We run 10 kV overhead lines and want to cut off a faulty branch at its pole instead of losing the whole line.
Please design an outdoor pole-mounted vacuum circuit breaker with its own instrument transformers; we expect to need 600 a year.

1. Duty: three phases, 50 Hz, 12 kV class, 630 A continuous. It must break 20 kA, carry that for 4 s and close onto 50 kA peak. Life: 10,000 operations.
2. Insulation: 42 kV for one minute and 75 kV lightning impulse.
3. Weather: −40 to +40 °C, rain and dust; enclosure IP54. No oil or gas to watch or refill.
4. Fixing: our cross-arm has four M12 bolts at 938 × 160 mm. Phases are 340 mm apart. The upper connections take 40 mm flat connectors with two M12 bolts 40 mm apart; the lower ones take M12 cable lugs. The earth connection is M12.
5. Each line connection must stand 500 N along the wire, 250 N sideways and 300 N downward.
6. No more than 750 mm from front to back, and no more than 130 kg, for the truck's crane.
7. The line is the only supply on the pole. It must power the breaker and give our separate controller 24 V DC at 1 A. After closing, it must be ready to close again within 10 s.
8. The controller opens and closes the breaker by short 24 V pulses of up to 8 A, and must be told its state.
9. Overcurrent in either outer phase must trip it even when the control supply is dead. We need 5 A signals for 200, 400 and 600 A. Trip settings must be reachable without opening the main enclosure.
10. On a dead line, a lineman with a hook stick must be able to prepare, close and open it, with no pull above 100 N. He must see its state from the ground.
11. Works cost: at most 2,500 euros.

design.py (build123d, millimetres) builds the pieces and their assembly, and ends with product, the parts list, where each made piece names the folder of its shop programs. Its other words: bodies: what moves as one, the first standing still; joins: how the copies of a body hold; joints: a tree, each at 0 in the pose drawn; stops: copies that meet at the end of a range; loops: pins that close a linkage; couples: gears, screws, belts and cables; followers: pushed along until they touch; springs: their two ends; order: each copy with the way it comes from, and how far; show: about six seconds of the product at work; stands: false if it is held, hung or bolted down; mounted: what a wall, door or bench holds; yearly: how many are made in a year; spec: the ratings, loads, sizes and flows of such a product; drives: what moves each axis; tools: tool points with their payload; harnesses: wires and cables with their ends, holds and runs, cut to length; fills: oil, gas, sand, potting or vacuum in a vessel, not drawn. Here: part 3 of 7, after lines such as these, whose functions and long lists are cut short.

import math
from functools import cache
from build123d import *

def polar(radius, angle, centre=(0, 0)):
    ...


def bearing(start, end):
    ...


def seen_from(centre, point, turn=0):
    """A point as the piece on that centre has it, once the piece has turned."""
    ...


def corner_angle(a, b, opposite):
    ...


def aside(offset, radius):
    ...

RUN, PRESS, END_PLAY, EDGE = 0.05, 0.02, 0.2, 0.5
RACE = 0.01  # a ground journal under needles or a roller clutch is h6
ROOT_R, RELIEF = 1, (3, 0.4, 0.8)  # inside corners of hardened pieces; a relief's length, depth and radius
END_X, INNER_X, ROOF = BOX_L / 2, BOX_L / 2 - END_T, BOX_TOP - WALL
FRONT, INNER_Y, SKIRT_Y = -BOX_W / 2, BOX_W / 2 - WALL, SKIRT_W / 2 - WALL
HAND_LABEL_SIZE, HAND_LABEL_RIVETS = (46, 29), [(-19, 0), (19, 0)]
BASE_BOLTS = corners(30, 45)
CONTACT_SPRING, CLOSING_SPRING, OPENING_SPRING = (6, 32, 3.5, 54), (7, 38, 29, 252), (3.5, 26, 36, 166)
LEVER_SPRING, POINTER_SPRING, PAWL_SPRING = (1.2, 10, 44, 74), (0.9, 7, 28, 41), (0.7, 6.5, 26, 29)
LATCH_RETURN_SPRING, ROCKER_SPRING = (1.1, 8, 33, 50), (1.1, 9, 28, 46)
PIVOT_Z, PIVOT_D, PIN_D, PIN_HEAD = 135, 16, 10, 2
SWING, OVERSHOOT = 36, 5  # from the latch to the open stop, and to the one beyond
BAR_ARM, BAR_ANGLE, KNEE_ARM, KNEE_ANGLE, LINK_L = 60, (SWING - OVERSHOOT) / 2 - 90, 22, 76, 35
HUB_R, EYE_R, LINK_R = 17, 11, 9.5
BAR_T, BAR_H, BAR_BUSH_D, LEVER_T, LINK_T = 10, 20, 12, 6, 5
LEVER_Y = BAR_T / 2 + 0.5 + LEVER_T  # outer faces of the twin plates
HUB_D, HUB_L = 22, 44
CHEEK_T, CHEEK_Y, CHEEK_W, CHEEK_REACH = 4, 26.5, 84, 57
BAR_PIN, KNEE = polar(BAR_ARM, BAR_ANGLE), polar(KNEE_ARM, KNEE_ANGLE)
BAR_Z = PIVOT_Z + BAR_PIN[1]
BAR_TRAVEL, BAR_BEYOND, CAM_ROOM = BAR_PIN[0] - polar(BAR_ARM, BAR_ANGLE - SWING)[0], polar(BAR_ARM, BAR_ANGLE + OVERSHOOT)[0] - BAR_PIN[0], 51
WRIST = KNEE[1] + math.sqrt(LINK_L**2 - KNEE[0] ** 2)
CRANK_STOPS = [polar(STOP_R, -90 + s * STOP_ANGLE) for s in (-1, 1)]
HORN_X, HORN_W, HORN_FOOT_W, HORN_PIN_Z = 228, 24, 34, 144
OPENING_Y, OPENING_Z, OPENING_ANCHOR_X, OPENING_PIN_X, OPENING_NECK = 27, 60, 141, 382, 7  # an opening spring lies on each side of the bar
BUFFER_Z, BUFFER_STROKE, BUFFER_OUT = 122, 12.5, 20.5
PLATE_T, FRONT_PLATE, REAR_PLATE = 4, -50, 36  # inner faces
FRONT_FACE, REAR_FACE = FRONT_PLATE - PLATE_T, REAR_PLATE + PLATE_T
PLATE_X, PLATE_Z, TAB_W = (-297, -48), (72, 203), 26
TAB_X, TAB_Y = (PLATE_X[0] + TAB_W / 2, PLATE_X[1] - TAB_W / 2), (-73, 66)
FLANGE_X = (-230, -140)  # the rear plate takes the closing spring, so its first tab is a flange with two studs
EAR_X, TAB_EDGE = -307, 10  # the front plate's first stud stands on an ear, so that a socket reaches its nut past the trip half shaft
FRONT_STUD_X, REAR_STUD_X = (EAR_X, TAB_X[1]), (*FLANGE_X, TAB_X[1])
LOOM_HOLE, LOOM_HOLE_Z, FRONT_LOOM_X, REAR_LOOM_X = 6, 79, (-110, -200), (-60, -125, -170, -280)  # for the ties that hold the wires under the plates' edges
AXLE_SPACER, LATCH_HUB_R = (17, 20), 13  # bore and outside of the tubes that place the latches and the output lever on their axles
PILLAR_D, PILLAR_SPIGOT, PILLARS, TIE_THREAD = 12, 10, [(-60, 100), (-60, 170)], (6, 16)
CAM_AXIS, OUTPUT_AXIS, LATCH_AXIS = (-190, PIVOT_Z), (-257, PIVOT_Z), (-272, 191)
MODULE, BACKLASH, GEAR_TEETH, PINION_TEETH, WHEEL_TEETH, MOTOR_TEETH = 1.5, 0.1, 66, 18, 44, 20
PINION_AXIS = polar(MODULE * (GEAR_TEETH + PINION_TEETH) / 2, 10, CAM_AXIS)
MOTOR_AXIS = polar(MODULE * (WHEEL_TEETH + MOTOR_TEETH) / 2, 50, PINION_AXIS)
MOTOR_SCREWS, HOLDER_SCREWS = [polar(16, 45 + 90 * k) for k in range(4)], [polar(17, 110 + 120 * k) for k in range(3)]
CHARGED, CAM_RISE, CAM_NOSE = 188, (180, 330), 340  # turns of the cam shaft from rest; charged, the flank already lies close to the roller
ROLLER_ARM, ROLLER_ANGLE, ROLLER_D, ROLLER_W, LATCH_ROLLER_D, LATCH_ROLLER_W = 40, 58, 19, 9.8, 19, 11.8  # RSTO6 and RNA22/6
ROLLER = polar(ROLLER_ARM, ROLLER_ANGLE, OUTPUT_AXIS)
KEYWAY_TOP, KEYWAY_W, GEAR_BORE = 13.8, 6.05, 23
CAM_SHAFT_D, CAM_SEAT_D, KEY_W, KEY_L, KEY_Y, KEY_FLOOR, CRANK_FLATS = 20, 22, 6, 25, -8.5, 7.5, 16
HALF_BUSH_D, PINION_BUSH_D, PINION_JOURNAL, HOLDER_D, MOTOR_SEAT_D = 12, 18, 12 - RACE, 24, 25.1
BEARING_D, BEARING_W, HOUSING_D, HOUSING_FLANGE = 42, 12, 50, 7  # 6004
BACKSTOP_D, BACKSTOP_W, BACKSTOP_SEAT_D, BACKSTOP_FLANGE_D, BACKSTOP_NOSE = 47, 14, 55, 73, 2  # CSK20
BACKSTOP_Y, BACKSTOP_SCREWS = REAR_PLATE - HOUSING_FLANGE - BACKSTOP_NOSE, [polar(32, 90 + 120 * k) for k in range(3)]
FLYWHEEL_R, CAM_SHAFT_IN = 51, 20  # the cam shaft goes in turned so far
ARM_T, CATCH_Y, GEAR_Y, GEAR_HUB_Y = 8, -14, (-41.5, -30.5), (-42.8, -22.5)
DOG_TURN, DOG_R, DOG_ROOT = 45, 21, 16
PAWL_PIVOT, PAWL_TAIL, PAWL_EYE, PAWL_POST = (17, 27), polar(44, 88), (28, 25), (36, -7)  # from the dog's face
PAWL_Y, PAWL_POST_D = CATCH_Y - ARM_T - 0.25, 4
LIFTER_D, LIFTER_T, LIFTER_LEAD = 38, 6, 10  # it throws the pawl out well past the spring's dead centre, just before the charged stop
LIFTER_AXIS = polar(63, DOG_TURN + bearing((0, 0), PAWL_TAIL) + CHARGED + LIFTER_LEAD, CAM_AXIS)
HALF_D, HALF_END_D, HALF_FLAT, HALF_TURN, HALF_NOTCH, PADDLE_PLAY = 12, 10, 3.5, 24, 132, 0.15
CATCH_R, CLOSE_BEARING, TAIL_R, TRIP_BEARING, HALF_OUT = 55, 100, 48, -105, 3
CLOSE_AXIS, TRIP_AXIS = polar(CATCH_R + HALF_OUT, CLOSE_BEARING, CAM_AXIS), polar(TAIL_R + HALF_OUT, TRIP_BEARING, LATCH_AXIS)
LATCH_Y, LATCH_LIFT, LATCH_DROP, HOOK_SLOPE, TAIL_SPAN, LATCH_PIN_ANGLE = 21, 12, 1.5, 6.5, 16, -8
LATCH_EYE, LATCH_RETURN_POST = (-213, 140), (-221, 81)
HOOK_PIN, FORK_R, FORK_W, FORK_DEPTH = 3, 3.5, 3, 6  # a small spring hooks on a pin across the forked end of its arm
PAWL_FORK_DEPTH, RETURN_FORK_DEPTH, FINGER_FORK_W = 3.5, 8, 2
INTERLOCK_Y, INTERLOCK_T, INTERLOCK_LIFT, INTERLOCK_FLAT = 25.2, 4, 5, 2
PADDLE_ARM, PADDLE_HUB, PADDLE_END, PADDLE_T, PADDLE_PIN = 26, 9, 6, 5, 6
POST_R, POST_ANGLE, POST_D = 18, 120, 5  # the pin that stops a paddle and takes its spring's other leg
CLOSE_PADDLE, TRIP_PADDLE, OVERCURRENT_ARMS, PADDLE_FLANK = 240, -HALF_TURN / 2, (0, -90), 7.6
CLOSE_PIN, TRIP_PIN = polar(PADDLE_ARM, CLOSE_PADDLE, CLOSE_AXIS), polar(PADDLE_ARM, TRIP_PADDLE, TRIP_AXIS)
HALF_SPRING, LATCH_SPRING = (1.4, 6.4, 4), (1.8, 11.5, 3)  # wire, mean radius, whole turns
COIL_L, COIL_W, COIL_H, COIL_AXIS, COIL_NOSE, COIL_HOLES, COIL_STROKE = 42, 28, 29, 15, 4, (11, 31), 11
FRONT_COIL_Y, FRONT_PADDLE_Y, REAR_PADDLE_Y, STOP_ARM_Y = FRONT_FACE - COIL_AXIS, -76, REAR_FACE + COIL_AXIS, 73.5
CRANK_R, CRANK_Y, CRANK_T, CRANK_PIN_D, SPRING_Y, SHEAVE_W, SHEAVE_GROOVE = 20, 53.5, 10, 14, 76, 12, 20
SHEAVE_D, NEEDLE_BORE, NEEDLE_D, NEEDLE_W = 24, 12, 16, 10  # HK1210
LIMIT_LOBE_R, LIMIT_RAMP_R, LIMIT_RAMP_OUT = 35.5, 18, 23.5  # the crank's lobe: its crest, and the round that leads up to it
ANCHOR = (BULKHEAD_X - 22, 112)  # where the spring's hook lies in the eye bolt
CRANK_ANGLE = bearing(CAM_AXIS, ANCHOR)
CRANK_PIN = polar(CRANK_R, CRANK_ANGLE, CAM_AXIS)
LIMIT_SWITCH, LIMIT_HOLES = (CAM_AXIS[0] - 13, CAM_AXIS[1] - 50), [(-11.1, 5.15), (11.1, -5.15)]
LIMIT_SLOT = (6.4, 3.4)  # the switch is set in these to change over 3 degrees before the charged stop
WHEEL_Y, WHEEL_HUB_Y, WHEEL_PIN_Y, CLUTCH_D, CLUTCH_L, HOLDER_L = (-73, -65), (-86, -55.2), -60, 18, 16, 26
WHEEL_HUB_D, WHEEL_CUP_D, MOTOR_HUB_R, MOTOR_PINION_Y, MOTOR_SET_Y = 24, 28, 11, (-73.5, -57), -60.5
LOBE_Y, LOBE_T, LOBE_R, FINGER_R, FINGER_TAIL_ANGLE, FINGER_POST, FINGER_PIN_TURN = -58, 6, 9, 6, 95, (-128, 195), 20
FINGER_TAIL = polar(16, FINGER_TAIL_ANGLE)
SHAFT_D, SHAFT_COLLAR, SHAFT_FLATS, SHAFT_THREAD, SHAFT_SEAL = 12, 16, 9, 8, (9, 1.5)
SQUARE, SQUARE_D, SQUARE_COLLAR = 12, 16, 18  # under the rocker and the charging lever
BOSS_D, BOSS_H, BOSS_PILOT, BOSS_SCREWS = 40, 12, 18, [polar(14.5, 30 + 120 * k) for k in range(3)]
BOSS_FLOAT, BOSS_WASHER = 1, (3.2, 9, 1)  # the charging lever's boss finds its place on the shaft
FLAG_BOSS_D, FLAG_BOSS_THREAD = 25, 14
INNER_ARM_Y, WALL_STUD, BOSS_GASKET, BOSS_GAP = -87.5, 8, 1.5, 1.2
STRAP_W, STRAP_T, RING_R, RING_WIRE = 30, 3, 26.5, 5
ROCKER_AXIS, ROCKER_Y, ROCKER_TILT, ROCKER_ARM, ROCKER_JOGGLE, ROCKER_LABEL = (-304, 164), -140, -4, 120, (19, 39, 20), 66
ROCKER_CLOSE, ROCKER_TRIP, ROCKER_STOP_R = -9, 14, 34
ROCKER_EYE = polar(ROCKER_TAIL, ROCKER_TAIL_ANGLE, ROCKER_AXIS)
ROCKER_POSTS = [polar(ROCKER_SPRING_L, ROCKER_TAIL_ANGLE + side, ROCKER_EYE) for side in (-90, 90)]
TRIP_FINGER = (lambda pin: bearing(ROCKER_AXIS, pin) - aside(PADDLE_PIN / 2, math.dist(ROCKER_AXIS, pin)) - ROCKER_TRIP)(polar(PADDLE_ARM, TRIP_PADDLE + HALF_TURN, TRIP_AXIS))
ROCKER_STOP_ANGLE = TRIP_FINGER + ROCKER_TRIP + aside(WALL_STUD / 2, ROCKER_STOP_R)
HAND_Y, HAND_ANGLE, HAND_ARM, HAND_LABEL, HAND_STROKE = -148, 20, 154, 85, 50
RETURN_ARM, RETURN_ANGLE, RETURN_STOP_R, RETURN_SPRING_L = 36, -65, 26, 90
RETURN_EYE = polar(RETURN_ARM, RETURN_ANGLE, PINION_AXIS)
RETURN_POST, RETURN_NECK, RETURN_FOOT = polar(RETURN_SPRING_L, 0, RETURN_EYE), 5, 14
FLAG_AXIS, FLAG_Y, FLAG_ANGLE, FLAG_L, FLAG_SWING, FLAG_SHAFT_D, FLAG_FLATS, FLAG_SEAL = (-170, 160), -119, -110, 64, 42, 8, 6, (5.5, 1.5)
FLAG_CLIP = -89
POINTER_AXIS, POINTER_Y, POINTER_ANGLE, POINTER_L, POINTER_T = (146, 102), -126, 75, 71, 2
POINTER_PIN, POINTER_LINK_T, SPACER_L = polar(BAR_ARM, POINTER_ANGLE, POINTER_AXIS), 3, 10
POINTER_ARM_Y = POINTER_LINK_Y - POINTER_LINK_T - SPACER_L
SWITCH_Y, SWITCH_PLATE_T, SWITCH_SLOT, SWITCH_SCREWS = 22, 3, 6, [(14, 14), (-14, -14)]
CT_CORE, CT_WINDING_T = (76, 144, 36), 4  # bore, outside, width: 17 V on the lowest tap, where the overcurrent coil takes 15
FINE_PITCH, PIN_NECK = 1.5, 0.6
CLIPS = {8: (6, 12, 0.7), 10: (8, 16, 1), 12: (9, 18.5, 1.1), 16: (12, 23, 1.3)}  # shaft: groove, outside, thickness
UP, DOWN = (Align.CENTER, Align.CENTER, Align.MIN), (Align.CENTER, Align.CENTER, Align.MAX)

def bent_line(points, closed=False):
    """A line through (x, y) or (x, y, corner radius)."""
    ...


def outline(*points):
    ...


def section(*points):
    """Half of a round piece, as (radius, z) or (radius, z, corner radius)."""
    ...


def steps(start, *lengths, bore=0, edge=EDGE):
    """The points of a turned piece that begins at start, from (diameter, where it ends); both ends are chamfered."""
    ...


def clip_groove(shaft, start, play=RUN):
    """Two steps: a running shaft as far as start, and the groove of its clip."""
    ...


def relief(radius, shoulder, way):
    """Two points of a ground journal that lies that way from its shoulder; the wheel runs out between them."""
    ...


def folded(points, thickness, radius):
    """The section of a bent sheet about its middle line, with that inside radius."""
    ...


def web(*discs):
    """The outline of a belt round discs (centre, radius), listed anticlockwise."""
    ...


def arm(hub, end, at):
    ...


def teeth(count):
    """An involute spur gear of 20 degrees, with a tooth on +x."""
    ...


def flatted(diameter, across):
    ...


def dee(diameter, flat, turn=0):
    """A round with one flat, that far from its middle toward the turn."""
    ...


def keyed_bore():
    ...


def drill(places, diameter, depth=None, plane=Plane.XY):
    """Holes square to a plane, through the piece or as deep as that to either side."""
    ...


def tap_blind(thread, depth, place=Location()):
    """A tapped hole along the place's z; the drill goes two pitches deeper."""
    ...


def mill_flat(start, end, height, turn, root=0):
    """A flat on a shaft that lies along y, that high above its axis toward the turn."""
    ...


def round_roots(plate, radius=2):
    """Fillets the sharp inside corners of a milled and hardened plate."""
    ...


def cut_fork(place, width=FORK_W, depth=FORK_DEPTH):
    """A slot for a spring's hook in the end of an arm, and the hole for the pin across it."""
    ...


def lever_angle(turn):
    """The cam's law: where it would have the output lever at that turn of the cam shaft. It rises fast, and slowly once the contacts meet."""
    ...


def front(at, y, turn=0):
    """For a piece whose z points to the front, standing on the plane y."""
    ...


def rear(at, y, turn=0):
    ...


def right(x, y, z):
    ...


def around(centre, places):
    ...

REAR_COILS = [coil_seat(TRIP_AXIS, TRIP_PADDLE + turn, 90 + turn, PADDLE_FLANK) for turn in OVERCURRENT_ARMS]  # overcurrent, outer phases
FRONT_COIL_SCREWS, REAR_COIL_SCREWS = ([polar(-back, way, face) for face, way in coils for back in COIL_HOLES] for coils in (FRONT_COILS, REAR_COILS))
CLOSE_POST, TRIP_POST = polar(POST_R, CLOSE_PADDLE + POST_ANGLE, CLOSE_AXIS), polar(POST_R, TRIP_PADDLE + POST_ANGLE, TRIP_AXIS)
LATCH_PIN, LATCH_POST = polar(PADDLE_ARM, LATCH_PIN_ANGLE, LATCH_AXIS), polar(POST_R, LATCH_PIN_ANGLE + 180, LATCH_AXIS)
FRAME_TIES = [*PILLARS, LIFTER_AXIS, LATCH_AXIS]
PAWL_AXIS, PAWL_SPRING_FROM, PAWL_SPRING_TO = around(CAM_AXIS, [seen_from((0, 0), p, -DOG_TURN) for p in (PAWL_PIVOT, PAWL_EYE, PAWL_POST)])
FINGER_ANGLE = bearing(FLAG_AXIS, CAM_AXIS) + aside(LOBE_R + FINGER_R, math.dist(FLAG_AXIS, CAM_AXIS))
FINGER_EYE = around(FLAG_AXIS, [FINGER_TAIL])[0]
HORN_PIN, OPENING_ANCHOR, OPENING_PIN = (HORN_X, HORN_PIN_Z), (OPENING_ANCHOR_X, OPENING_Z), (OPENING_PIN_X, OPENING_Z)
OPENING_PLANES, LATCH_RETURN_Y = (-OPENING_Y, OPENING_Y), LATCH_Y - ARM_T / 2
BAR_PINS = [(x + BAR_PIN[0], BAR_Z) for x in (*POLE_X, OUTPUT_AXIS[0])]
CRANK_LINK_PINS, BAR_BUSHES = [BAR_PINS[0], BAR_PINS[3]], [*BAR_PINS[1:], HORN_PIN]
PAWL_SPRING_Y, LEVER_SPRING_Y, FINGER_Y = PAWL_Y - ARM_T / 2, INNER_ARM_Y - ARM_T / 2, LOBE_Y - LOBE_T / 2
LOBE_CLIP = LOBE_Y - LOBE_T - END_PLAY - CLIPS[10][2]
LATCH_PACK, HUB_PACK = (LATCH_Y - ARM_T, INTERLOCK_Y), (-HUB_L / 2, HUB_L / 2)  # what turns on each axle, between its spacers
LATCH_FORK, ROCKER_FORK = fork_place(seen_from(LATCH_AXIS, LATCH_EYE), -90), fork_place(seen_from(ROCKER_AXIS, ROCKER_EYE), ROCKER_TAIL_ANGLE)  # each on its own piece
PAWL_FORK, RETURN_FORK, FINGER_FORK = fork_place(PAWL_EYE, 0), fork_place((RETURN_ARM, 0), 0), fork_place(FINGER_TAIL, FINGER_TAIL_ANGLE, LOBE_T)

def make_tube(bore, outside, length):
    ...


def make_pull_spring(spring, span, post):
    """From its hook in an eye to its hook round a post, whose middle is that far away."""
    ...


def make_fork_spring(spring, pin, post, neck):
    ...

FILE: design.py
def make_crank_cheek():
    """Hangs from two of the pole's bolts; z = 0 is its inner face."""
    top, inner = ROOF - PIVOT_Z, CHEEK_Y - CHEEK_T
    with BuildPart() as cheek:
        extrude(Plane.YZ * folded([(-42, CHEEK_T / 2), (top - CHEEK_T / 2, CHEEK_T / 2), (top - CHEEK_T / 2, CHEEK_REACH - inner)], CHEEK_T, CHEEK_T), CHEEK_W / 2, both=True)
        fillet(cheek.edges().filter_by(Axis.Z).group_by(Axis.Y)[0], 8)
        extrude(outline((-12, WRIST - 14, 6), (12, WRIST - 14, 6), (12, top), (-12, top)), 12, mode=Mode.SUBTRACT)  # to put in the rod's pin
        drill([(0, 0)], PIVOT_D)
        drill(CRANK_STOPS, PIN_D)
        drill([(x, y - inner) for x, y in BASE_BOLTS if y > 0], 11, plane=Plane.XZ)
    return cheek.part


def make_bell_crank(short_arm):
    with BuildPart() as plate:
        extrude(arm(HUB_R, EYE_R, BAR_PIN), LEVER_T)
        extrude(arm(HUB_R, EYE_R, short_arm), LEVER_T)
        drill([(0, 0)], HUB_D)
        drill([BAR_PIN, short_arm], PIN_D)
    return plate.part


def make_pole_crank():
    return make_bell_crank(KNEE)


def make_output_lever():
    return make_bell_crank(polar(ROLLER_ARM, ROLLER_ANGLE))


def make_crank_hub():
    """Its bore closes a little as the plates are pressed on, and is reamed again."""
    inner = LEVER_Y - LEVER_T
    with BuildPart() as hub:
        revolve(outline(*steps(-HUB_L / 2, (HUB_D + 2 * PRESS, -inner), (HUB_D + 3, inner), (HUB_D + 2 * PRESS, HUB_L / 2), bore=PIVOT_D)), Axis.Y)
    return hub.part


def make_link(length, thickness):
    with BuildPart() as link:
        extrude(arm(LINK_R, LINK_R, (length, 0)), thickness)
        drill([(0, 0), (length, 0)], PIN_D)
    return link.part


def make_toggle_link():
    return make_link(LINK_L, LINK_T)


def make_crank_link():
    """Drives the first pole, which stands too near the output lever to share a rigid bar with it."""
    return make_link(math.dist(*CRANK_LINK_PINS), LINK_T)


def make_pointer_link():
    return make_link(math.dist(HORN_PIN, POINTER_PIN), POINTER_LINK_T)


def make_link_spacer():
    return make_ring(PIN_D, 16, SPACER_L - 2 * END_PLAY)


def make_drive_bar():
    """Its horn strikes the buffer and takes the pointer's link; the opening springs pull its dropped end."""
    half, near, shoulder, drop = BAR_H / 2, HORN_X - HORN_W / 2, HORN_PIN_Z + EYE_R - BAR_Z, OPENING_Z - BAR_Z
    horn = [(near + HORN_FOOT_W, half, 10), (near + HORN_FOOT_W, BUFFER_Z - BAR_Z, 20), (near + HORN_W, shoulder, 8), (near, shoulder, 8), (near, half, 10)]
    start, last, end = BAR_PINS[3][0] - EYE_R, BAR_PINS[2][0], OPENING_PIN_X + EYE_R
    tail = [(last - 30, -half, 20), (OPENING_PIN_X - 5, drop - EYE_R, 10), (end, drop - EYE_R, 10), (end, drop + 5, 10), (last + EYE_R, half, 10)]
    with BuildPart() as bar:
        extrude(outline((start, -half, 8), *tail, *horn, (start, half, 8)), BAR_T)
        extrude(Pos(CAM_AXIS[0] - BAR_BEYOND, CAM_AXIS[1] - BAR_Z) * arm(CAM_ROOM, CAM_ROOM, (BAR_BEYOND + BAR_TRAVEL, 0)), BAR_T, mode=Mode.SUBTRACT)  # clears the cam
        drill([(x, z - BAR_Z) for x, z in BAR_BUSHES], BAR_BUSH_D)
        drill([(OPENING_PIN_X, drop)], PIN_D)
    return bar.part


def make_opening_pin():
    """Pressed into the bar up to its collar, with a neck at each end for a spring's hook."""
    shank_d, half, end = PIN_D - 2 * RUN, (OPENING_SPRING[0] + 1.5) / 2, OPENING_Y + 6
    necks = [[(shank_d, y - half), (OPENING_NECK, y + half)] for y in OPENING_PLANES]
    with BuildPart() as pin:
        revolve(outline(*steps(-end, *necks[0], (shank_d, -BAR_T / 2), (PIN_D + 2 * PRESS, BAR_T / 2), (PIN_D + 4, BAR_T / 2 + PIN_HEAD), *necks[1], (shank_d, end))), Axis.Y)
    return pin.part


def make_opening_spring():
    return make_pull_spring(OPENING_SPRING, math.dist(OPENING_ANCHOR, OPENING_PIN), OPENING_NECK)


# Spring mechanism


def frame_plate_blank(way, reach, studs, ties, *tabs):
    """What both frame plates share. Tabs, given by the x of their middles, fold that way along z, with holes for the studs that far from z = 0."""
    (start, end), (low, top), middle = PLATE_X, PLATE_Z, ROOF - PLATE_T / 2
    with BuildPart() as plate:
        extrude(outline((start, low, 6), (end, low, 6), (end, top), (start, top)), PLATE_T)
        for tab in tabs:
            fold = folded([(top - 1, PLATE_T / 2), (middle, PLATE_T / 2), (middle, reach + TAB_EDGE * way)], PLATE_T, PLATE_T)
            extrude(Plane.YZ.offset((tab[0] + tab[-1]) / 2) * fold, (tab[-1] - tab[0] + TAB_W) / 2, both=True)
        if studs[0] < start:
            tip, near, far = studs[0] - TAB_EDGE, reach - TAB_EDGE, reach + TAB_EDGE
            extrude(Plane.XZ.offset(-ROOF) * outline((start, near), (start, far), (tip, far, 6), (tip, near, 6)), PLATE_T)  # the ear
        drill([(x, reach) for x in studs], 9.5, plane=Plane.XZ)
        drill([CLOSE_AXIS, TRIP_AXIS], HALF_BUSH_D)
        drill([*FRAME_TIES, OUTPUT_AXIS], PILLAR_SPIGOT)
        drill([(x, LOOM_HOLE_Z) for x in ties], LOOM_HOLE)
    return plate.part


def make_front_frame_plate():
    with BuildPart() as plate:
        add(frame_plate_blank(1, FRONT_PLATE - TAB_Y[0], FRONT_STUD_X, FRONT_LOOM_X, TAB_X[:1], TAB_X[1:]))
        extrude(Pos(*BAR_PINS[3]) * arm(9, 9, (0, -10)), PLATE_T, mode=Mode.SUBTRACT)  # to put in the output lever's pin
        drill([CAM_AXIS], HOUSING_D)
        drill([PINION_AXIS], PINION_BUSH_D)
        drill([MOTOR_AXIS], MOTOR_SEAT_D)
        drill(around(MOTOR_AXIS, MOTOR_SCREWS) + FRONT_COIL_SCREWS, 4.5)
        drill([CLOSE_POST, FINGER_POST], POST_D)
    return plate.part

def make_rear_frame_plate():
    face = REAR_COILS[1][0]
    with BuildPart() as plate:
        add(frame_plate_blank(-1, REAR_FACE - TAB_Y[1], REAR_STUD_X, REAR_LOOM_X, (TAB_X[0], FLANGE_X[1]), TAB_X[1:]))
        extrude(Pos(*face) * outline((10, -15), (10, 15), (-COIL_L, 15, 4), (-COIL_L, -15, 4)), PLATE_T)  # shelf for the second overcurrent coil
        extrude(Pos(*MOTOR_AXIS) * arm(22, 22, (0, 30)), PLATE_T, mode=Mode.SUBTRACT)  # the motor passes through
        drill([CAM_AXIS], BACKSTOP_SEAT_D)
        drill(around(CAM_AXIS, BACKSTOP_SCREWS), 4)  # M4
        drill([PINION_AXIS], HOLDER_D)
        drill(around(PINION_AXIS, HOLDER_SCREWS) + REAR_COIL_SCREWS, 4.5)
        drill([TRIP_POST, LATCH_POST, LATCH_RETURN_POST], POST_D)
        with BuildSketch():
            with Locations(*around(LIMIT_SWITCH, LIMIT_HOLES)):
                SlotOverall(*LIMIT_SLOT, rotation=90)
        extrude(amount=PLATE_T, mode=Mode.SUBTRACT)
    return plate.part


def make_tie(*middle, tapped=True):
    """A spacer between the frame plates, with a spigot at each end."""
    with BuildPart() as tie:
        revolve(outline(*steps(FRONT_FACE + EDGE, (PILLAR_SPIGOT - RUN, FRONT_PLATE), *middle, (PILLAR_SPIGOT - RUN, REAR_FACE - EDGE))), Axis.Y)
        for end in (rear((0, 0), FRONT_FACE + EDGE), front((0, 0), REAR_FACE - EDGE)) if tapped else ():
            tap_blind(*TIE_THREAD, end)
    return tie.part


def make_pillar():
    return make_tie((PILLAR_D, REAR_PLATE))


def make_lifter_pillar():
    return make_tie((PILLAR_D - 2 * RUN, PAWL_Y - 1 - LIFTER_T), (PILLAR_D + 3 * PRESS, PAWL_Y - 1), (PILLAR_D + 2, REAR_PLATE))


def make_latch_axle():
    """Takes the blow of every closing, so it is plain from plate to plate."""
    return make_tie((PIVOT_D - RUN, REAR_PLATE))


def make_output_axle():
    return make_tie((PIVOT_D - RUN, REAR_PLATE), tapped=False)


def make_axle_spacer(start, end):
    return make_tube(*AXLE_SPACER, end - start - 2 * END_PLAY)


def make_front_latch_spacer():
    return make_axle_spacer(FRONT_PLATE, LATCH_PACK[0])


def make_rear_latch_spacer():
    return make_axle_spacer(LATCH_PACK[1], REAR_PLATE)


def make_front_hub_spacer():
    return make_axle_spacer(FRONT_PLATE, HUB_PACK[0])


def make_rear_hub_spacer():
    return make_axle_spacer(HUB_PACK[1], REAR_PLATE)


def make_ring(bore, outside, length):
    with BuildPart() as ring:
        revolve(section(*steps(0, (outside, length), bore=bore)))
    return ring.part


def make_pawl_lifter():
    return make_ring(PILLAR_D, LIFTER_D, LIFTER_T)


def make_cam_roller():
    return make_ring(PIN_D, ROLLER_D, ROLLER_W)


def make_latch_roller():
    return make_ring(PIN_D, LATCH_ROLLER_D, LATCH_ROLLER_W)


def make_cam_spacer():
    with BuildPart() as spacer:
        Cylinder(17, -CATCH_Y - BAR_T / 2, align=UP)
        extrude(keyed_bore(), BAR_T, mode=Mode.SUBTRACT)
    return spacer.part


def make_bearing_housing():
    with BuildPart() as housing:
        revolve(section(*steps(0, (HOUSING_D + 5, HOUSING_FLANGE), (HOUSING_D + 2 * PRESS, BEARING_W + 2), bore=BEARING_D - 6)))
        drill([(0, 0)], BEARING_D - PRESS, BEARING_W)
    return housing.part


def make_backstop_housing():
    """Its sprag bearing holds the cam shaft where the closing stroke's surplus has flung it, so that the cam doesn't swing back on the roller."""
    with BuildPart() as housing:
        revolve(section(*steps(0, (BACKSTOP_SEAT_D, BACKSTOP_NOSE), (BACKSTOP_FLANGE_D, BACKSTOP_NOSE + HOUSING_FLANGE), (BACKSTOP_SEAT_D - RUN, BACKSTOP_W + 2), bore=BACKSTOP_D - 6)))
        drill([(0, 0)], BACKSTOP_D - PRESS, BACKSTOP_W)
        drill([(x, -z) for x, z in BACKSTOP_SCREWS], 4.5)
    return housing.part


def make_cam_shaft():
    nose = FRONT_PLATE + HOUSING_FLANGE - BEARING_W - 1
    with BuildPart() as shaft:
        revolve(outline(*steps(
            LOBE_CLIP - 2, *clip_groove(10, LOBE_CLIP), (10 - RUN, nose), (CAM_SHAFT_D, GEAR_HUB_Y[0]), (CAM_SHAFT_D - RUN, CATCH_Y - ARM_T - END_PLAY),
            (CAM_SEAT_D + PRESS, BAR_T / 2), (26, BACKSTOP_Y), (CAM_SHAFT_D + PRESS, BACKSTOP_Y + BACKSTOP_W), (CAM_SHAFT_D, CRANK_Y), (19, CRANK_Y + 1.3), (CAM_SHAFT_D, CRANK_Y + 2.8),
        )), Axis.Y)
        chamfer(shaft.edges().filter_by(GeomType.CIRCLE).filter_by(lambda edge: edge.radius > CAM_SEAT_D / 2).sort_by(Axis.Y)[0], EDGE)
        mill_flat(LOBE_CLIP - 2, LOBE_Y, HALF_FLAT, 0)
        for side in (-90, 90):
            mill_flat(CRANK_Y - CRANK_T, CRANK_Y + 3, CRANK_FLATS / 2 - RUN, side)
        with BuildSketch(Plane.YZ.offset(-KEY_FLOOR)):
            with Locations((KEY_Y, 0)):
                SlotOverall(KEY_L, KEY_W)
        extrude(amount=-KEY_W, mode=Mode.SUBTRACT)
    return shaft.part


def make_closing_cam():
    def centre(turn):
        return Vector(seen_from(CAM_AXIS, polar(ROLLER_ARM, ROLLER_ANGLE + lever_angle(turn), OUTPUT_AXIS), turn))

    def way(turn):
        return (centre(turn + 0.01) - centre(turn - 0.01)).normalized()

    def flank(turn):
        return centre(turn) + way(turn).cross(Vector(0, 0, 1)) * (ROLLER_D / 2 + RUN)

    foot, crest, nose = flank(CAM_RISE[0]), flank(CAM_RISE[1]), flank(CAM_NOSE)
    with BuildPart() as cam:
        with BuildSketch():
            with BuildLine():
                Spline([flank(turn) for turn in range(CAM_RISE[0], CAM_RISE[1] + 1, 5)], tangents=[way(turn) for turn in CAM_RISE])
                RadiusArc(crest, nose, crest.length)
                add(bent_line([tuple(nose)[:2], (*tuple(nose + way(CAM_NOSE) * 7)[:2], 2.5), (-36, 2, 11), (-foot.length, 0)]))  # falls back, so that the breaker is free to open at once
                ThreePointArc((-foot.length, 0), (0, foot.length), foot)
            make_face()
        extrude(amount=BAR_T, dir=(0, 0, 1))
        round_roots(cam.part, 6)
        extrude(keyed_bore(), BAR_T, mode=Mode.SUBTRACT)
    return cam.part


def make_closing_latch_arm():
    """Its tip rests on the closing half shaft when the spring is charged, and it carries the drive pawl.

    Its disc is the flywheel that keeps the cam's crest under the roller until the trip latch has caught.
    """
    tip = CLOSE_BEARING - corner_angle(CATCH_R, CATCH_R + HALF_OUT, HALF_D / 2) - CHARGED
    with BuildPart() as latch:
        with BuildSketch():
            add(outline((0, 0), polar(FLYWHEEL_R - 2, tip - 30), polar(CATCH_R + 2, tip - 8), polar(CATCH_R + 2, tip)))
            Circle(CATCH_R, mode=Mode.INTERSECT)
            Circle(FLYWHEEL_R)
            with Locations(seen_from(CAM_AXIS, LIFTER_AXIS, CAM_SHAFT_IN)):
                Circle(LIFTER_D / 2 + 1, mode=Mode.SUBTRACT)  # passes the pawl's lifter as the shaft goes in
        extrude(amount=ARM_T)
        round_roots(latch)
        extrude(keyed_bore(), ARM_T, mode=Mode.SUBTRACT)
        drill([seen_from(CAM_AXIS, PAWL_AXIS)], PADDLE_PIN)
        drill([seen_from(CAM_AXIS, PAWL_SPRING_TO)], PAWL_POST_D)
    return latch.part


def make_charging_gear():
    """Runs loose on the cam shaft; the dog on its hub pushes the drive pawl."""
    back, face, nose = (GEAR_HUB_Y[1] - y for y in (GEAR_Y[1], GEAR_Y[0], GEAR_HUB_Y[0]))
    with BuildPart() as gear:
        Cylinder(DOG_R, back, align=UP)
        extrude(outline((DOG_ROOT, 0, 1.5), (DOG_R + 2, 0), (DOG_R + 2, DOG_R), (DOG_ROOT, DOG_R)), back, mode=Mode.SUBTRACT)
        extrude(Pos(0, 0, back) * teeth(GEAR_TEETH), face - back)
        Cylinder(13.5, nose, align=UP)
        drill([(0, 0)], GEAR_BORE)
    return gear.part


def make_drive_pawl():
    with BuildPart() as pawl:
        extrude(outline((DOG_ROOT, 0, 1.6), (DOG_R + 1.5, 0, 1), (PAWL_PIVOT[0] + 6, PAWL_PIVOT[1]), (DOG_ROOT - 2, PAWL_PIVOT[1]), (DOG_ROOT + 0.5, 14)), ARM_T)
        extrude(web((PAWL_PIVOT, 7), (PAWL_TAIL, 4)), ARM_T)
        extrude(web((PAWL_PIVOT, 7), (PAWL_EYE, FORK_R)), ARM_T)
        round_roots(pawl)
        drill([PAWL_PIVOT], 6.1)
        cut_fork(PAWL_FORK, depth=PAWL_FORK_DEPTH)
    return pawl.part


def make_pawl_spring():
    return make_fork_spring(PAWL_SPRING, PAWL_EYE, PAWL_POST, PIN_NECK * PAWL_POST_D)


def make_spring_crank():
    """Its lobe works the motor's limit switch, from just past dead centre until the closing stroke is under way."""
    pin, ramp = polar(CRANK_R, CRANK_ANGLE), polar(LIMIT_RAMP_OUT, -90 - CHARGED - corner_angle(LIMIT_RAMP_OUT, LIMIT_LOBE_R, LIMIT_RAMP_R))
    with BuildPart() as crank:
        with BuildSketch():
            add(web(((0, 0), 18), (pin, 11.5), (ramp, LIMIT_RAMP_R)))
            Circle(LIMIT_LOBE_R, mode=Mode.INTERSECT)
        extrude(amount=CRANK_T)
        extrude(flatted(CAM_SHAFT_D + RUN, CRANK_FLATS), CRANK_T, mode=Mode.SUBTRACT)
        drill([pin], CRANK_PIN_D)
    return crank.part


def make_crank_pin():
    """Its journal is the inner race of the sheave's needles."""
    seat, groove = SPRING_Y - SHEAVE_W / 2 - END_PLAY, SPRING_Y + SHEAVE_W / 2 + END_PLAY
    body = [(CRANK_PIN_D - RUN, CRANK_Y), (CRANK_PIN_D + 2, CRANK_Y + 5), (NEEDLE_D + 4, seat)]
    with BuildPart() as pin:
        revolve(outline(*steps(CRANK_Y - CRANK_T + 1, *body, *clip_groove(NEEDLE_BORE, groove, RACE), (NEEDLE_BORE - RACE, groove + 3.5))), Axis.Y)
    return pin.part


def make_spring_sheave():
    """Runs on needles, so that the spring can't rest on its dead centre."""
    with BuildPart() as sheave:
        revolve(section(*steps(0, (SHEAVE_D, SHEAVE_W), bore=NEEDLE_D - PRESS)))
        with Locations((0, 0, SHEAVE_W / 2)):
            Torus((SHEAVE_GROOVE + CLOSING_SPRING[0] + 1) / 2, (CLOSING_SPRING[0] + 1) / 2, mode=Mode.SUBTRACT)  # for the spring's hook
    return sheave.part


def make_closing_spring():
    return make_pull_spring(CLOSING_SPRING, math.dist(ANCHOR, CRANK_PIN), SHEAVE_GROOVE)


def make_pinion_shaft():
    journal, shoulder, face, back = PINION_JOURNAL / 2, FRONT_PLATE + 3 + END_PLAY, GEAR_Y[0] - 1, GEAR_Y[1]
    ends = steps(WHEEL_HUB_Y[0] + CLUTCH_L + 1, (PINION_JOURNAL, REAR_PLATE - ARM_T + HOLDER_L))
    collar = [*relief(journal, shoulder, -1), (9, shoulder), (9, face, ROOT_R), (11, face), (11, back), *relief(journal, back, 1)]
    with BuildPart() as shaft:
        revolve(outline(*ends[:3], *collar, *ends[3:]), Axis.Y)
        extrude(Plane.XZ.offset(-back) * teeth(PINION_TEETH), back - face)
        drill([(WHEEL_PIN_Y, 0)], 4, plane=Plane.YZ)
    return shaft.part


def make_motor_wheel():
    """Pinned to the pinion shaft; its cup holds the clutch by which the hand lever drives it."""
    back, face, nose = (WHEEL_HUB_Y[1] - y for y in (WHEEL_Y[1], WHEEL_Y[0], WHEEL_HUB_Y[0]))
    hub, cup = WHEEL_HUB_D / 2, WHEEL_CUP_D / 2
    ends = steps(0, (WHEEL_HUB_D, back), (WHEEL_CUP_D, nose))
    with BuildPart() as wheel:
        revolve(section(*ends[:3], (hub, back, ROOT_R), (cup + 2, back), (cup + 2, face), (cup, face, ROOT_R), *ends[-3:]))
        extrude(Pos(0, 0, back) * teeth(WHEEL_TEETH), face - back)
        drill([(0, 0)], SHAFT_D)
        drill([(0, 0)], CLUTCH_D - PRESS, CLUTCH_L, Plane.XY.offset(nose))
        drill([(0, WHEEL_HUB_Y[1] - WHEEL_PIN_Y)], 4, plane=Plane.YZ)
    return wheel.part


def make_motor_pinion():
    back, face = MOTOR_PINION_Y[1] - WHEEL_Y[1] - 0.5, MOTOR_PINION_Y[1] - MOTOR_PINION_Y[0]
    with BuildPart() as pinion:
        revolve(section((0, 0), (MOTOR_HUB_R, 0), (MOTOR_HUB_R, back, ROOT_R), (MOTOR_HUB_R + 2, back), (MOTOR_HUB_R + 2, face), (0, face)))
        extrude(Pos(0, 0, back) * teeth(MOTOR_TEETH), face - back)
        drill([(0, 0)], 8)
        with Locations(right(0, 0, MOTOR_PINION_Y[1] - MOTOR_SET_Y)):
            Cylinder(2.5, 12, align=UP, mode=Mode.SUBTRACT)  # M5
    return pinion.part


def make_clutch_holder():
    with BuildPart() as holder:
        revolve(section(*steps(0, (42, ARM_T), (HOLDER_D - RUN, HOLDER_L), bore=CLUTCH_D - PRESS)))
        drill([(x, -z) for x, z in HOLDER_SCREWS], 4)  # M4
    return holder.part


FRONT_HALF_CLIP = FRONT_PADDLE_Y - PADDLE_T / 2 - END_PLAY - CLIPS[HALF_END_D][2]
REAR_HALF_CLIPS = (REAR_PADDLE_Y + PADDLE_T / 2 + END_PLAY, STOP_ARM_Y - PADDLE_T / 2 - END_PLAY - CLIPS[HALF_END_D][2], STOP_ARM_Y + PADDLE_T / 2 + END_PLAY)


def half_shaft_points(*tail):
    """Its shoulders lie between the flanges of its two bushes."""
    return steps(FRONT_HALF_CLIP - 2, *clip_groove(HALF_END_D, FRONT_HALF_CLIP), (HALF_END_D - RUN, FRONT_PLATE + 1 + END_PLAY), (HALF_D, REAR_PLATE - 1 - END_PLAY), *tail)


def mill_notch(back, width, height, turn):
    """Room in a half shaft for a latch of that width, clear of the notch's round corners."""
    mill_flat(back - width - ROOT_R - EDGE, back + ROOT_R + EDGE, height, turn, ROOT_R)


def make_closing_half_shaft():
    with BuildPart() as shaft:
        revolve(outline(*half_shaft_points((HALF_END_D - RUN, REAR_FACE + 2))), Axis.Y)
        mill_notch(CATCH_Y, ARM_T, 0, CLOSE_BEARING + HALF_NOTCH)
        mill_notch(INTERLOCK_Y, INTERLOCK_T, INTERLOCK_FLAT, 180)
        mill_flat(FRONT_HALF_CLIP - 2, FRONT_PADDLE_Y + PADDLE_T / 2, HALF_FLAT, CLOSE_PADDLE)
    return shaft.part


def make_trip_half_shaft():
    grooves, end = [step for y in REAR_HALF_CLIPS for step in clip_groove(HALF_END_D, y)], REAR_HALF_CLIPS[-1] + 3
    with BuildPart() as shaft:
        revolve(outline(*half_shaft_points(*grooves, (HALF_END_D - RUN, end))), Axis.Y)
        mill_notch(LATCH_Y, ARM_T, 0, TRIP_BEARING + HALF_NOTCH)
        mill_flat(FRONT_HALF_CLIP - 2, FRONT_PADDLE_Y + PADDLE_T / 2 + END_PLAY, HALF_FLAT, TRIP_PADDLE)
        mill_flat(REAR_PADDLE_Y - PADDLE_T / 2 - END_PLAY, end, HALF_FLAT, TRIP_PADDLE)
    return shaft.part


def stop_fork():
    """Two horns that end a half shaft's turn on its post."""
    with BuildSketch() as fork:
        for angle, side in ((POST_ANGLE, 1), (POST_ANGLE - HALF_TURN, -1)):
            add(arm(PADDLE_HUB - 2, 3, polar(POST_R, angle + side * corner_angle(POST_R, POST_R, 3 + POST_D / 2))))
        add(web((polar(POST_R, POST_ANGLE), POST_D / 2), (polar(POST_R - 1.5, POST_ANGLE - HALF_TURN / 2), POST_D / 2), (polar(POST_R, POST_ANGLE - HALF_TURN), POST_D / 2)), mode=Mode.SUBTRACT)
    return fork.sketch


def make_closing_paddle():
    """On the trip half shaft the same shape is the stop arm."""
    with BuildPart() as paddle:
        extrude(arm(PADDLE_HUB, PADDLE_END, (PADDLE_ARM, 0)), PADDLE_T)
        extrude(stop_fork(), PADDLE_T)
        extrude(dee(HALF_END_D, HALF_FLAT + PRESS), PADDLE_T, mode=Mode.SUBTRACT)
        drill([(PADDLE_ARM, 0)], PADDLE_PIN)
    return paddle.part


def one_way_bore():
    """Drives the half shaft one way only, so that the paddle falls back while the latch still holds the shaft turned."""
    radius = (HALF_END_D - RUN) / 2
    slack = aside(HALF_FLAT + PADDLE_PLAY, radius) - aside(HALF_FLAT + PRESS, radius)
    for turn in (slack, HALF_TURN + slack):
        extrude(dee(HALF_END_D + PADDLE_PLAY, HALF_FLAT + PADDLE_PLAY, turn), PADDLE_T, mode=Mode.SUBTRACT)


def make_trip_paddle():
    with BuildPart() as paddle:
        extrude(arm(PADDLE_HUB, PADDLE_END, (PADDLE_ARM, 0)), PADDLE_T)
        one_way_bore()
        drill([(PADDLE_ARM, 0)], PADDLE_PIN)
    return paddle.part


def make_overcurrent_paddle():
    with BuildPart() as paddle:
        for angle in OVERCURRENT_ARMS:
            extrude(arm(PADDLE_HUB, PADDLE_END, polar(PADDLE_ARM, angle)), PADDLE_T)
        one_way_bore()
    return paddle.part


def spring_legs(spring, post_angle):
    """Root, direction and length of a torsion spring's legs. One lies on a post, the other pushes a pin on +x clockwise."""
    wire, radius, turns = spring
    back, out = post_angle - aside(radius + (POST_D + wire) / 2, POST_R), aside(radius + (PADDLE_PIN + wire) / 2, PADDLE_ARM)
    low, rise = wire / 2 + RUN, (wire + 0.1) * (turns + (out - back - 180) % 360 / 360)
    return [(Vector(*polar(radius, back + 90), low), Vector(polar(1, back)), POST_R + 1), (Vector(*polar(radius, out - 90), low + rise), Vector(polar(1, out)), PADDLE_ARM + 2)]


def make_torsion_spring(spring, post_angle):
    (wire, radius, _), legs = spring, spring_legs(spring, post_angle)
    with BuildPart() as torsion:
        with BuildSketch():
            Circle(radius + wire / 2 + PRESS)
            Circle(radius - wire / 2 - PRESS, mode=Mode.SUBTRACT)
        extrude(amount=legs[1][0].Z + wire / 2 + RUN)
        for root, way, length in legs:
            with Locations(Plane(root, z_dir=way)):
                Cylinder(wire / 2, length, align=UP)
    return torsion.part


def make_half_shaft_spring():
    return make_torsion_spring(HALF_SPRING, POST_ANGLE)


def make_latch_spring():
    return make_torsion_spring(LATCH_SPRING, 180)


def roller_place(turn=0):
    """The latch roller's middle as the latch's axle sees it, with x along the way it opens."""
    return Pos(*seen_from(LATCH_AXIS, ROLLER)) * Rot(0, 0, ROLLER_ANGLE - 90 + turn)


def make_trip_latch():
    """The roller presses its sloping hook outward, and so its tail on the trip half shaft. While open it rides on the roller.

    While the cam overshoots, its return spring snatches it past its seat, so that the half shaft springs back under its tail.
    """
    tip, roller = TRIP_BEARING - corner_angle(TAIL_R, TAIL_R + HALF_OUT, HALF_D / 2), LATCH_ROLLER_D / 2
    roof = roller + LATCH_DROP
    with BuildPart() as latch:
        with BuildSketch():
            add(roller_place(HOOK_SLOPE) * outline((-42, -2), (-15, 8, 6), (-4, roof, 6), (roller, roof, 3), (roller, -24), (25, -24), (34, -17), (21, -1, 20), (19, 22, 12), (-16, 22, 10), (-42, 12)))
            with Locations(seen_from(LATCH_AXIS, LATCH_EYE)):
                Circle(FORK_R)
            with Locations(seen_from(LATCH_AXIS, OUTPUT_AXIS, LATCH_LIFT)):
                Circle(ROLLER_ARM + roller, mode=Mode.SUBTRACT)
            Circle(LATCH_HUB_R)
        extrude(amount=ARM_T)
        with BuildSketch():
            add(outline(polar(9, tip - 95), polar(TAIL_R + 2, tip - TAIL_SPAN), polar(TAIL_R + 2, tip), (*polar(TAIL_R - 12, tip), 8), polar(9, tip + 85)))
            Circle(TAIL_R, mode=Mode.INTERSECT)
        extrude(amount=ARM_T)
        round_roots(latch)
        drill([(0, 0)], PIVOT_D)
        cut_fork(LATCH_FORK)
    return latch.part


def make_latch_return_spring():
    return make_fork_spring(LATCH_RETURN_SPRING, LATCH_EYE, LATCH_RETURN_POST, PIN_NECK * POST_D)


def make_interlock_link():
    """While the breaker is closed its nose stands before a flat on the closing half shaft; the opening roller lifts it clear."""
    shut, opened = seen_from(LATCH_AXIS, ROLLER), seen_from(LATCH_AXIS, polar(ROLLER_ARM, ROLLER_ANGLE - SWING, OUTPUT_AXIS), INTERLOCK_LIFT)
    slope = bearing(shut, opened)
    heel, toe = (polar(past, slope, polar(LATCH_ROLLER_D / 2, slope + 90, at)) for past, at in ((-14, shut), (3, opened)))
    x, z = seen_from(LATCH_AXIS, CLOSE_AXIS)
    nose = x - INTERLOCK_FLAT - 0.4
    with BuildPart() as link:
        extrude(outline((0, -8), (18, -11, 4), heel, toe, (*polar(5, slope + 90, toe), 1), (nose - 14, z - 8, 8), (nose - 10, z + 2.5, 3), (nose, z + 2.5), (nose, z + 9, 1), (0, 8)), INTERLOCK_T)
        Cylinder(LATCH_HUB_R, INTERLOCK_T, align=UP)
        drill([(0, 0)], PIVOT_D)
        drill([seen_from(LATCH_AXIS, LATCH_PIN)], PADDLE_PIN)
    return link.part


def make_pointer_lobe():
    lifted = FINGER_ANGLE + FLAG_SWING
    reach = math.dist(FLAG_AXIS, CAM_AXIS) * math.sin(math.radians(lifted - bearing(FLAG_AXIS, CAM_AXIS))) - FINGER_R
    with BuildPart() as lobe:
        extrude(arm(LOBE_R, 6, polar(reach - 6, lifted + 90 - CHARGED)), LOBE_T)
        extrude(dee(10, HALF_FLAT + PRESS), LOBE_T, mode=Mode.SUBTRACT)
    return lobe.part


# Hand controls


def make_boss(screw_hole):
    with BuildPart() as boss:
        revolve(section(*steps(FRONT - INNER_ARM_Y + ARM_T + END_PLAY, (BOSS_PILOT - 0.1, BOSS_GAP), (BOSS_D, BOSS_H), bore=SHAFT_D, edge=1)))
        drill(BOSS_SCREWS, screw_hole)
    return boss.part


def make_shaft_boss():
    return make_boss(3.4)


def make_lever_boss():
    """Floats on its screws until the shaft is in the mechanism's clutch, and is tightened then."""
    return make_boss(3 + 2 * BOSS_FLOAT)


def make_flange_gasket(thickness, screw_hole):
    with BuildPart() as gasket:
        add(make_tube(BOSS_PILOT, BOSS_D - 2, thickness))
        drill(BOSS_SCREWS, screw_hole)
    return gasket.part


def make_boss_gasket():
    return make_flange_gasket(BOSS_GASKET, 3.4)


def make_lever_gasket():
    """Hard, so that the screws hold the floating boss by friction."""
    return make_flange_gasket(BOSS_GAP, 3 + 2 * BOSS_FLOAT)


def make_pointer_boss():
    with BuildPart() as boss:
        revolve(section(*steps(FRONT - FLAG_CLIP + END_PLAY, (FLAG_BOSS_THREAD, BOSS_GAP), (FLAG_BOSS_D, BOSS_H), bore=FLAG_SHAFT_D, edge=1)))  # M14 x 1.5
    return boss.part


def make_pointer_gasket():
    return make_tube(FLAG_BOSS_THREAD, FLAG_BOSS_D - 2, BOSS_GASKET)


def make_wall_shaft(diameter, flats, thread, seal, seat, thickness, end, pin, pin_d, pin_turn, *journal):
    """Goes in from outside as far as its collar. It has an O-ring in the boss, two flats or a square and a nut outside, and a cross pin inside."""
    neck, groove, shaft = seat - thickness + END_PLAY, FRONT - BOSS_H / 2, diameter - RUN
    head, collar, sides = (SQUARE_D, SQUARE_COLLAR, range(0, 360, 90)) if flats == SQUARE else (shaft, diameter + 4, (-90, 90))
    with BuildPart() as spindle:
        revolve(outline(*steps(neck - thread - 2, (thread, neck), (head, seat), (collar, FRONT - BOSS_H - END_PLAY), (shaft, groove - 1), (diameter - 1.6 * seal[1], groove + 1), (shaft, end), *journal)), Axis.Y)
        for side in sides:
            mill_flat(neck, seat, flats / 2 + 0.01, side)
        drill([(0, 0)], pin_d, plane=Plane((0, pin, 0), z_dir=(polar(1, pin_turn)[0], 0, polar(1, pin_turn)[1])))
    return spindle.part


def make_rocker_shaft():
    return make_wall_shaft(SHAFT_D, SQUARE, SHAFT_THREAD, SHAFT_SEAL, ROCKER_Y, STRAP_T, INNER_ARM_Y + 2, INNER_ARM_Y - ARM_T / 2, 4, 90 - ROCKER_TILT)


def make_lever_shaft():
    journal = (SHAFT_D - RACE, WHEEL_HUB_Y[0] + CLUTCH_L - EDGE)
    return make_wall_shaft(SHAFT_D, SQUARE, SHAFT_THREAD, SHAFT_SEAL, HAND_Y, STRAP_T, INNER_ARM_Y - ARM_T, INNER_ARM_Y - ARM_T / 2, 4, RETURN_ANGLE + 90 - HAND_ANGLE, journal)


def make_charge_pointer_shaft():
    groove, _, thickness = CLIPS[FLAG_SHAFT_D]
    with BuildPart() as shaft:
        add(make_wall_shaft(FLAG_SHAFT_D, FLAG_FLATS, 6, FLAG_SEAL, FLAG_Y, POINTER_T, LOBE_Y + 2, FINGER_Y, 3, FINGER_PIN_TURN - FLAG_ANGLE))
        revolve(outline(*steps(FLAG_CLIP, (FLAG_SHAFT_D, FLAG_CLIP + thickness + RUN), bore=groove, edge=0)), Axis.Y, mode=Mode.SUBTRACT)
    return shaft.part


def make_position_shaft():
    end = SWITCH_Y + 10
    with BuildPart() as shaft:
        add(make_wall_shaft(SHAFT_D, SHAFT_FLATS, SHAFT_THREAD, SHAFT_SEAL, POINTER_Y, POINTER_T, end, POINTER_ARM_Y - BAR_T / 2, 4, 90))
        for side in (-90, 90):
            mill_flat(SWITCH_Y, end, SWITCH_SLOT / 2 - RUN, side)  # the tongue that turns the auxiliary switch
    return shaft.part


def square_hole():
    half = SQUARE / 2 + 0.1
    extrude(outline((-half, -half, EDGE), (half, -half, EDGE), (half, half, EDGE), (-half, half, EDGE)), STRAP_T, mode=Mode.SUBTRACT)


def make_rocker():
    flat, wing, out = ROCKER_JOGGLE
    half = [(flat, STRAP_T / 2), (wing, out + STRAP_T / 2), (ROCKER_ARM - RING_R + 3, out + STRAP_T / 2)]
    with BuildPart() as rocker:
        extrude(Plane.XZ * folded([(-x, z) for x, z in half[::-1]] + half, STRAP_T, 4), STRAP_W / 2, both=True)
        drill([(-ROCKER_ARM, 0), (ROCKER_ARM, 0)], 2 * RING_R + RING_WIRE)  # seats for the rings
        drill([at for side in (-1, 1) for at in around((side * ROCKER_LABEL, 0), HAND_LABEL_RIVETS)], 2.1)
        square_hole()
    return rocker.part


def make_charging_lever():
    half, end = STRAP_W / 2, HAND_ARM - RING_R + 3
    with BuildPart() as lever:
        extrude(outline((-half, -half, half), (end, -half), (end, half), (-half, half, half)), STRAP_T)
        drill([(HAND_ARM, 0)], 2 * RING_R + RING_WIRE)  # seat for the ring
        drill(around((HAND_LABEL, 0), HAND_LABEL_RIVETS), 2.1)
        square_hole()
    return lever.part

def make_pull_ring():
    with BuildPart() as ring:
        Torus(RING_R, RING_WIRE / 2)
    return ring.part


def make_pointer(hub, length, shaft, flats):
    with BuildPart() as pointer:
        extrude(arm(hub, 2.5, (length - 2.5, 0)), POINTER_T)
        extrude(flatted(shaft + 0.1, flats + 0.2), POINTER_T, mode=Mode.SUBTRACT)
    return pointer.part


def make_position_pointer():
    return make_pointer(13, POINTER_L, SHAFT_D, SHAFT_FLATS)


def make_charge_pointer():
    return make_pointer(11, FLAG_L, FLAG_SHAFT_D, FLAG_FLATS)


def cross_hole(diameter, thickness, angle):
    drill([(0, 0)], diameter, 2 * EYE_R, Plane((0, 0, thickness / 2), z_dir=(*polar(1, angle), 0)))


def make_rocker_arm():
    """Its lower finger lifts the trip paddle's pin, its wedge pushes the closing paddle's, and a stud between them ends both swings."""
    rest, pushed = seen_from(ROCKER_AXIS, CLOSE_PIN), seen_from(ROCKER_AXIS, polar(PADDLE_ARM, CLOSE_PADDLE + HALF_TURN, CLOSE_AXIS), ROCKER_CLOSE)
    slope = bearing(rest, pushed)
    heel, toe = (polar(past, slope, polar(PADDLE_PIN / 2, slope + 90, at)) for past, at in ((-6, rest), (3, pushed)))
    upper = ROCKER_STOP_ANGLE + aside(WALL_STUD / 2, ROCKER_STOP_R) - ROCKER_CLOSE
    finger = polar(58, TRIP_FINGER)
    with BuildPart() as fork:
        extrude(outline(
            polar(EYE_R - 1, TRIP_FINGER - 90), (*polar(8, TRIP_FINGER - 90, finger), 3), (*finger, 1), (*polar(20, TRIP_FINGER), 3), (*polar(20, upper), 3), (*polar(46, upper), 10),
            (*heel, 2), (*toe, 1), (*polar(3, slope + 100, toe), 1), (0, EYE_R - 1),
        ), ARM_T)
        Cylinder(EYE_R, ARM_T, align=UP)
        extrude(arm(6, FORK_R, seen_from(ROCKER_AXIS, ROCKER_EYE)), ARM_T)
        drill([(0, 0)], SHAFT_D)
        cut_fork(ROCKER_FORK)
        cross_hole(4, ARM_T, 90)
    return fork.part


def make_rocker_spring():
    return make_fork_spring(ROCKER_SPRING, ROCKER_EYE, ROCKER_POSTS[0], RETURN_NECK)


def make_return_arm():
    with BuildPart() as lever:
        extrude(arm(EYE_R, FORK_R, (RETURN_ARM, 0)), ARM_T)
        drill([(0, 0)], SHAFT_D)
        cut_fork(RETURN_FORK, depth=RETURN_FORK_DEPTH)
        cross_hole(4, ARM_T, 90)
    return lever.part


def make_spring_post():
    hook = LEVER_SPRING_Y + INNER_Y
    with BuildPart() as post:
        revolve(section(*steps(0, (RETURN_FOOT, 2), (WALL_STUD, hook - FORK_W / 2), (RETURN_NECK, hook + FORK_W / 2), (WALL_STUD, hook + 3))))
    return post.part


def make_lever_spring():
    return make_fork_spring(LEVER_SPRING, RETURN_EYE, RETURN_POST, RETURN_NECK)


def make_position_arm():
    with BuildPart() as lever:
        extrude(arm(EYE_R, LINK_R, (BAR_ARM, 0)), BAR_T)
        drill([(0, 0)], SHAFT_D)
        drill([(BAR_ARM, 0)], BAR_BUSH_D)
        cross_hole(4, BAR_T, 90)
    return lever.part


def make_pointer_finger():
    with BuildPart() as finger:
        extrude(arm(FINGER_R, FINGER_R, polar(38, FINGER_ANGLE)), LOBE_T)
        extrude(arm(FINGER_R, FORK_R, FINGER_TAIL), LOBE_T)
        Cylinder(FINGER_R + 1.5, LOBE_T, align=UP)
        drill([(0, 0)], FLAG_SHAFT_D)
        cut_fork(FINGER_FORK, FINGER_FORK_W)
        cross_hole(3, LOBE_T, FINGER_PIN_TURN)
    return finger.part


def make_pointer_spring():
    return make_fork_spring(POINTER_SPRING, FINGER_EYE, FINGER_POST, PIN_NECK * POST_D)


# Current transformer


def ct_window(margin):
    """The section of the core, grown by that margin."""
    inner, outer, half = CT_CORE[0] / 2 - margin, CT_CORE[1] / 2 + margin, CT_CORE[2] / 2 + margin
    return [(inner, -half, margin), (outer, -half, margin), (outer, half, margin), (inner, half, margin)]


def make_ct_core():
    with BuildPart() as core:
        revolve(section(*ct_window(0)))
    return core.part
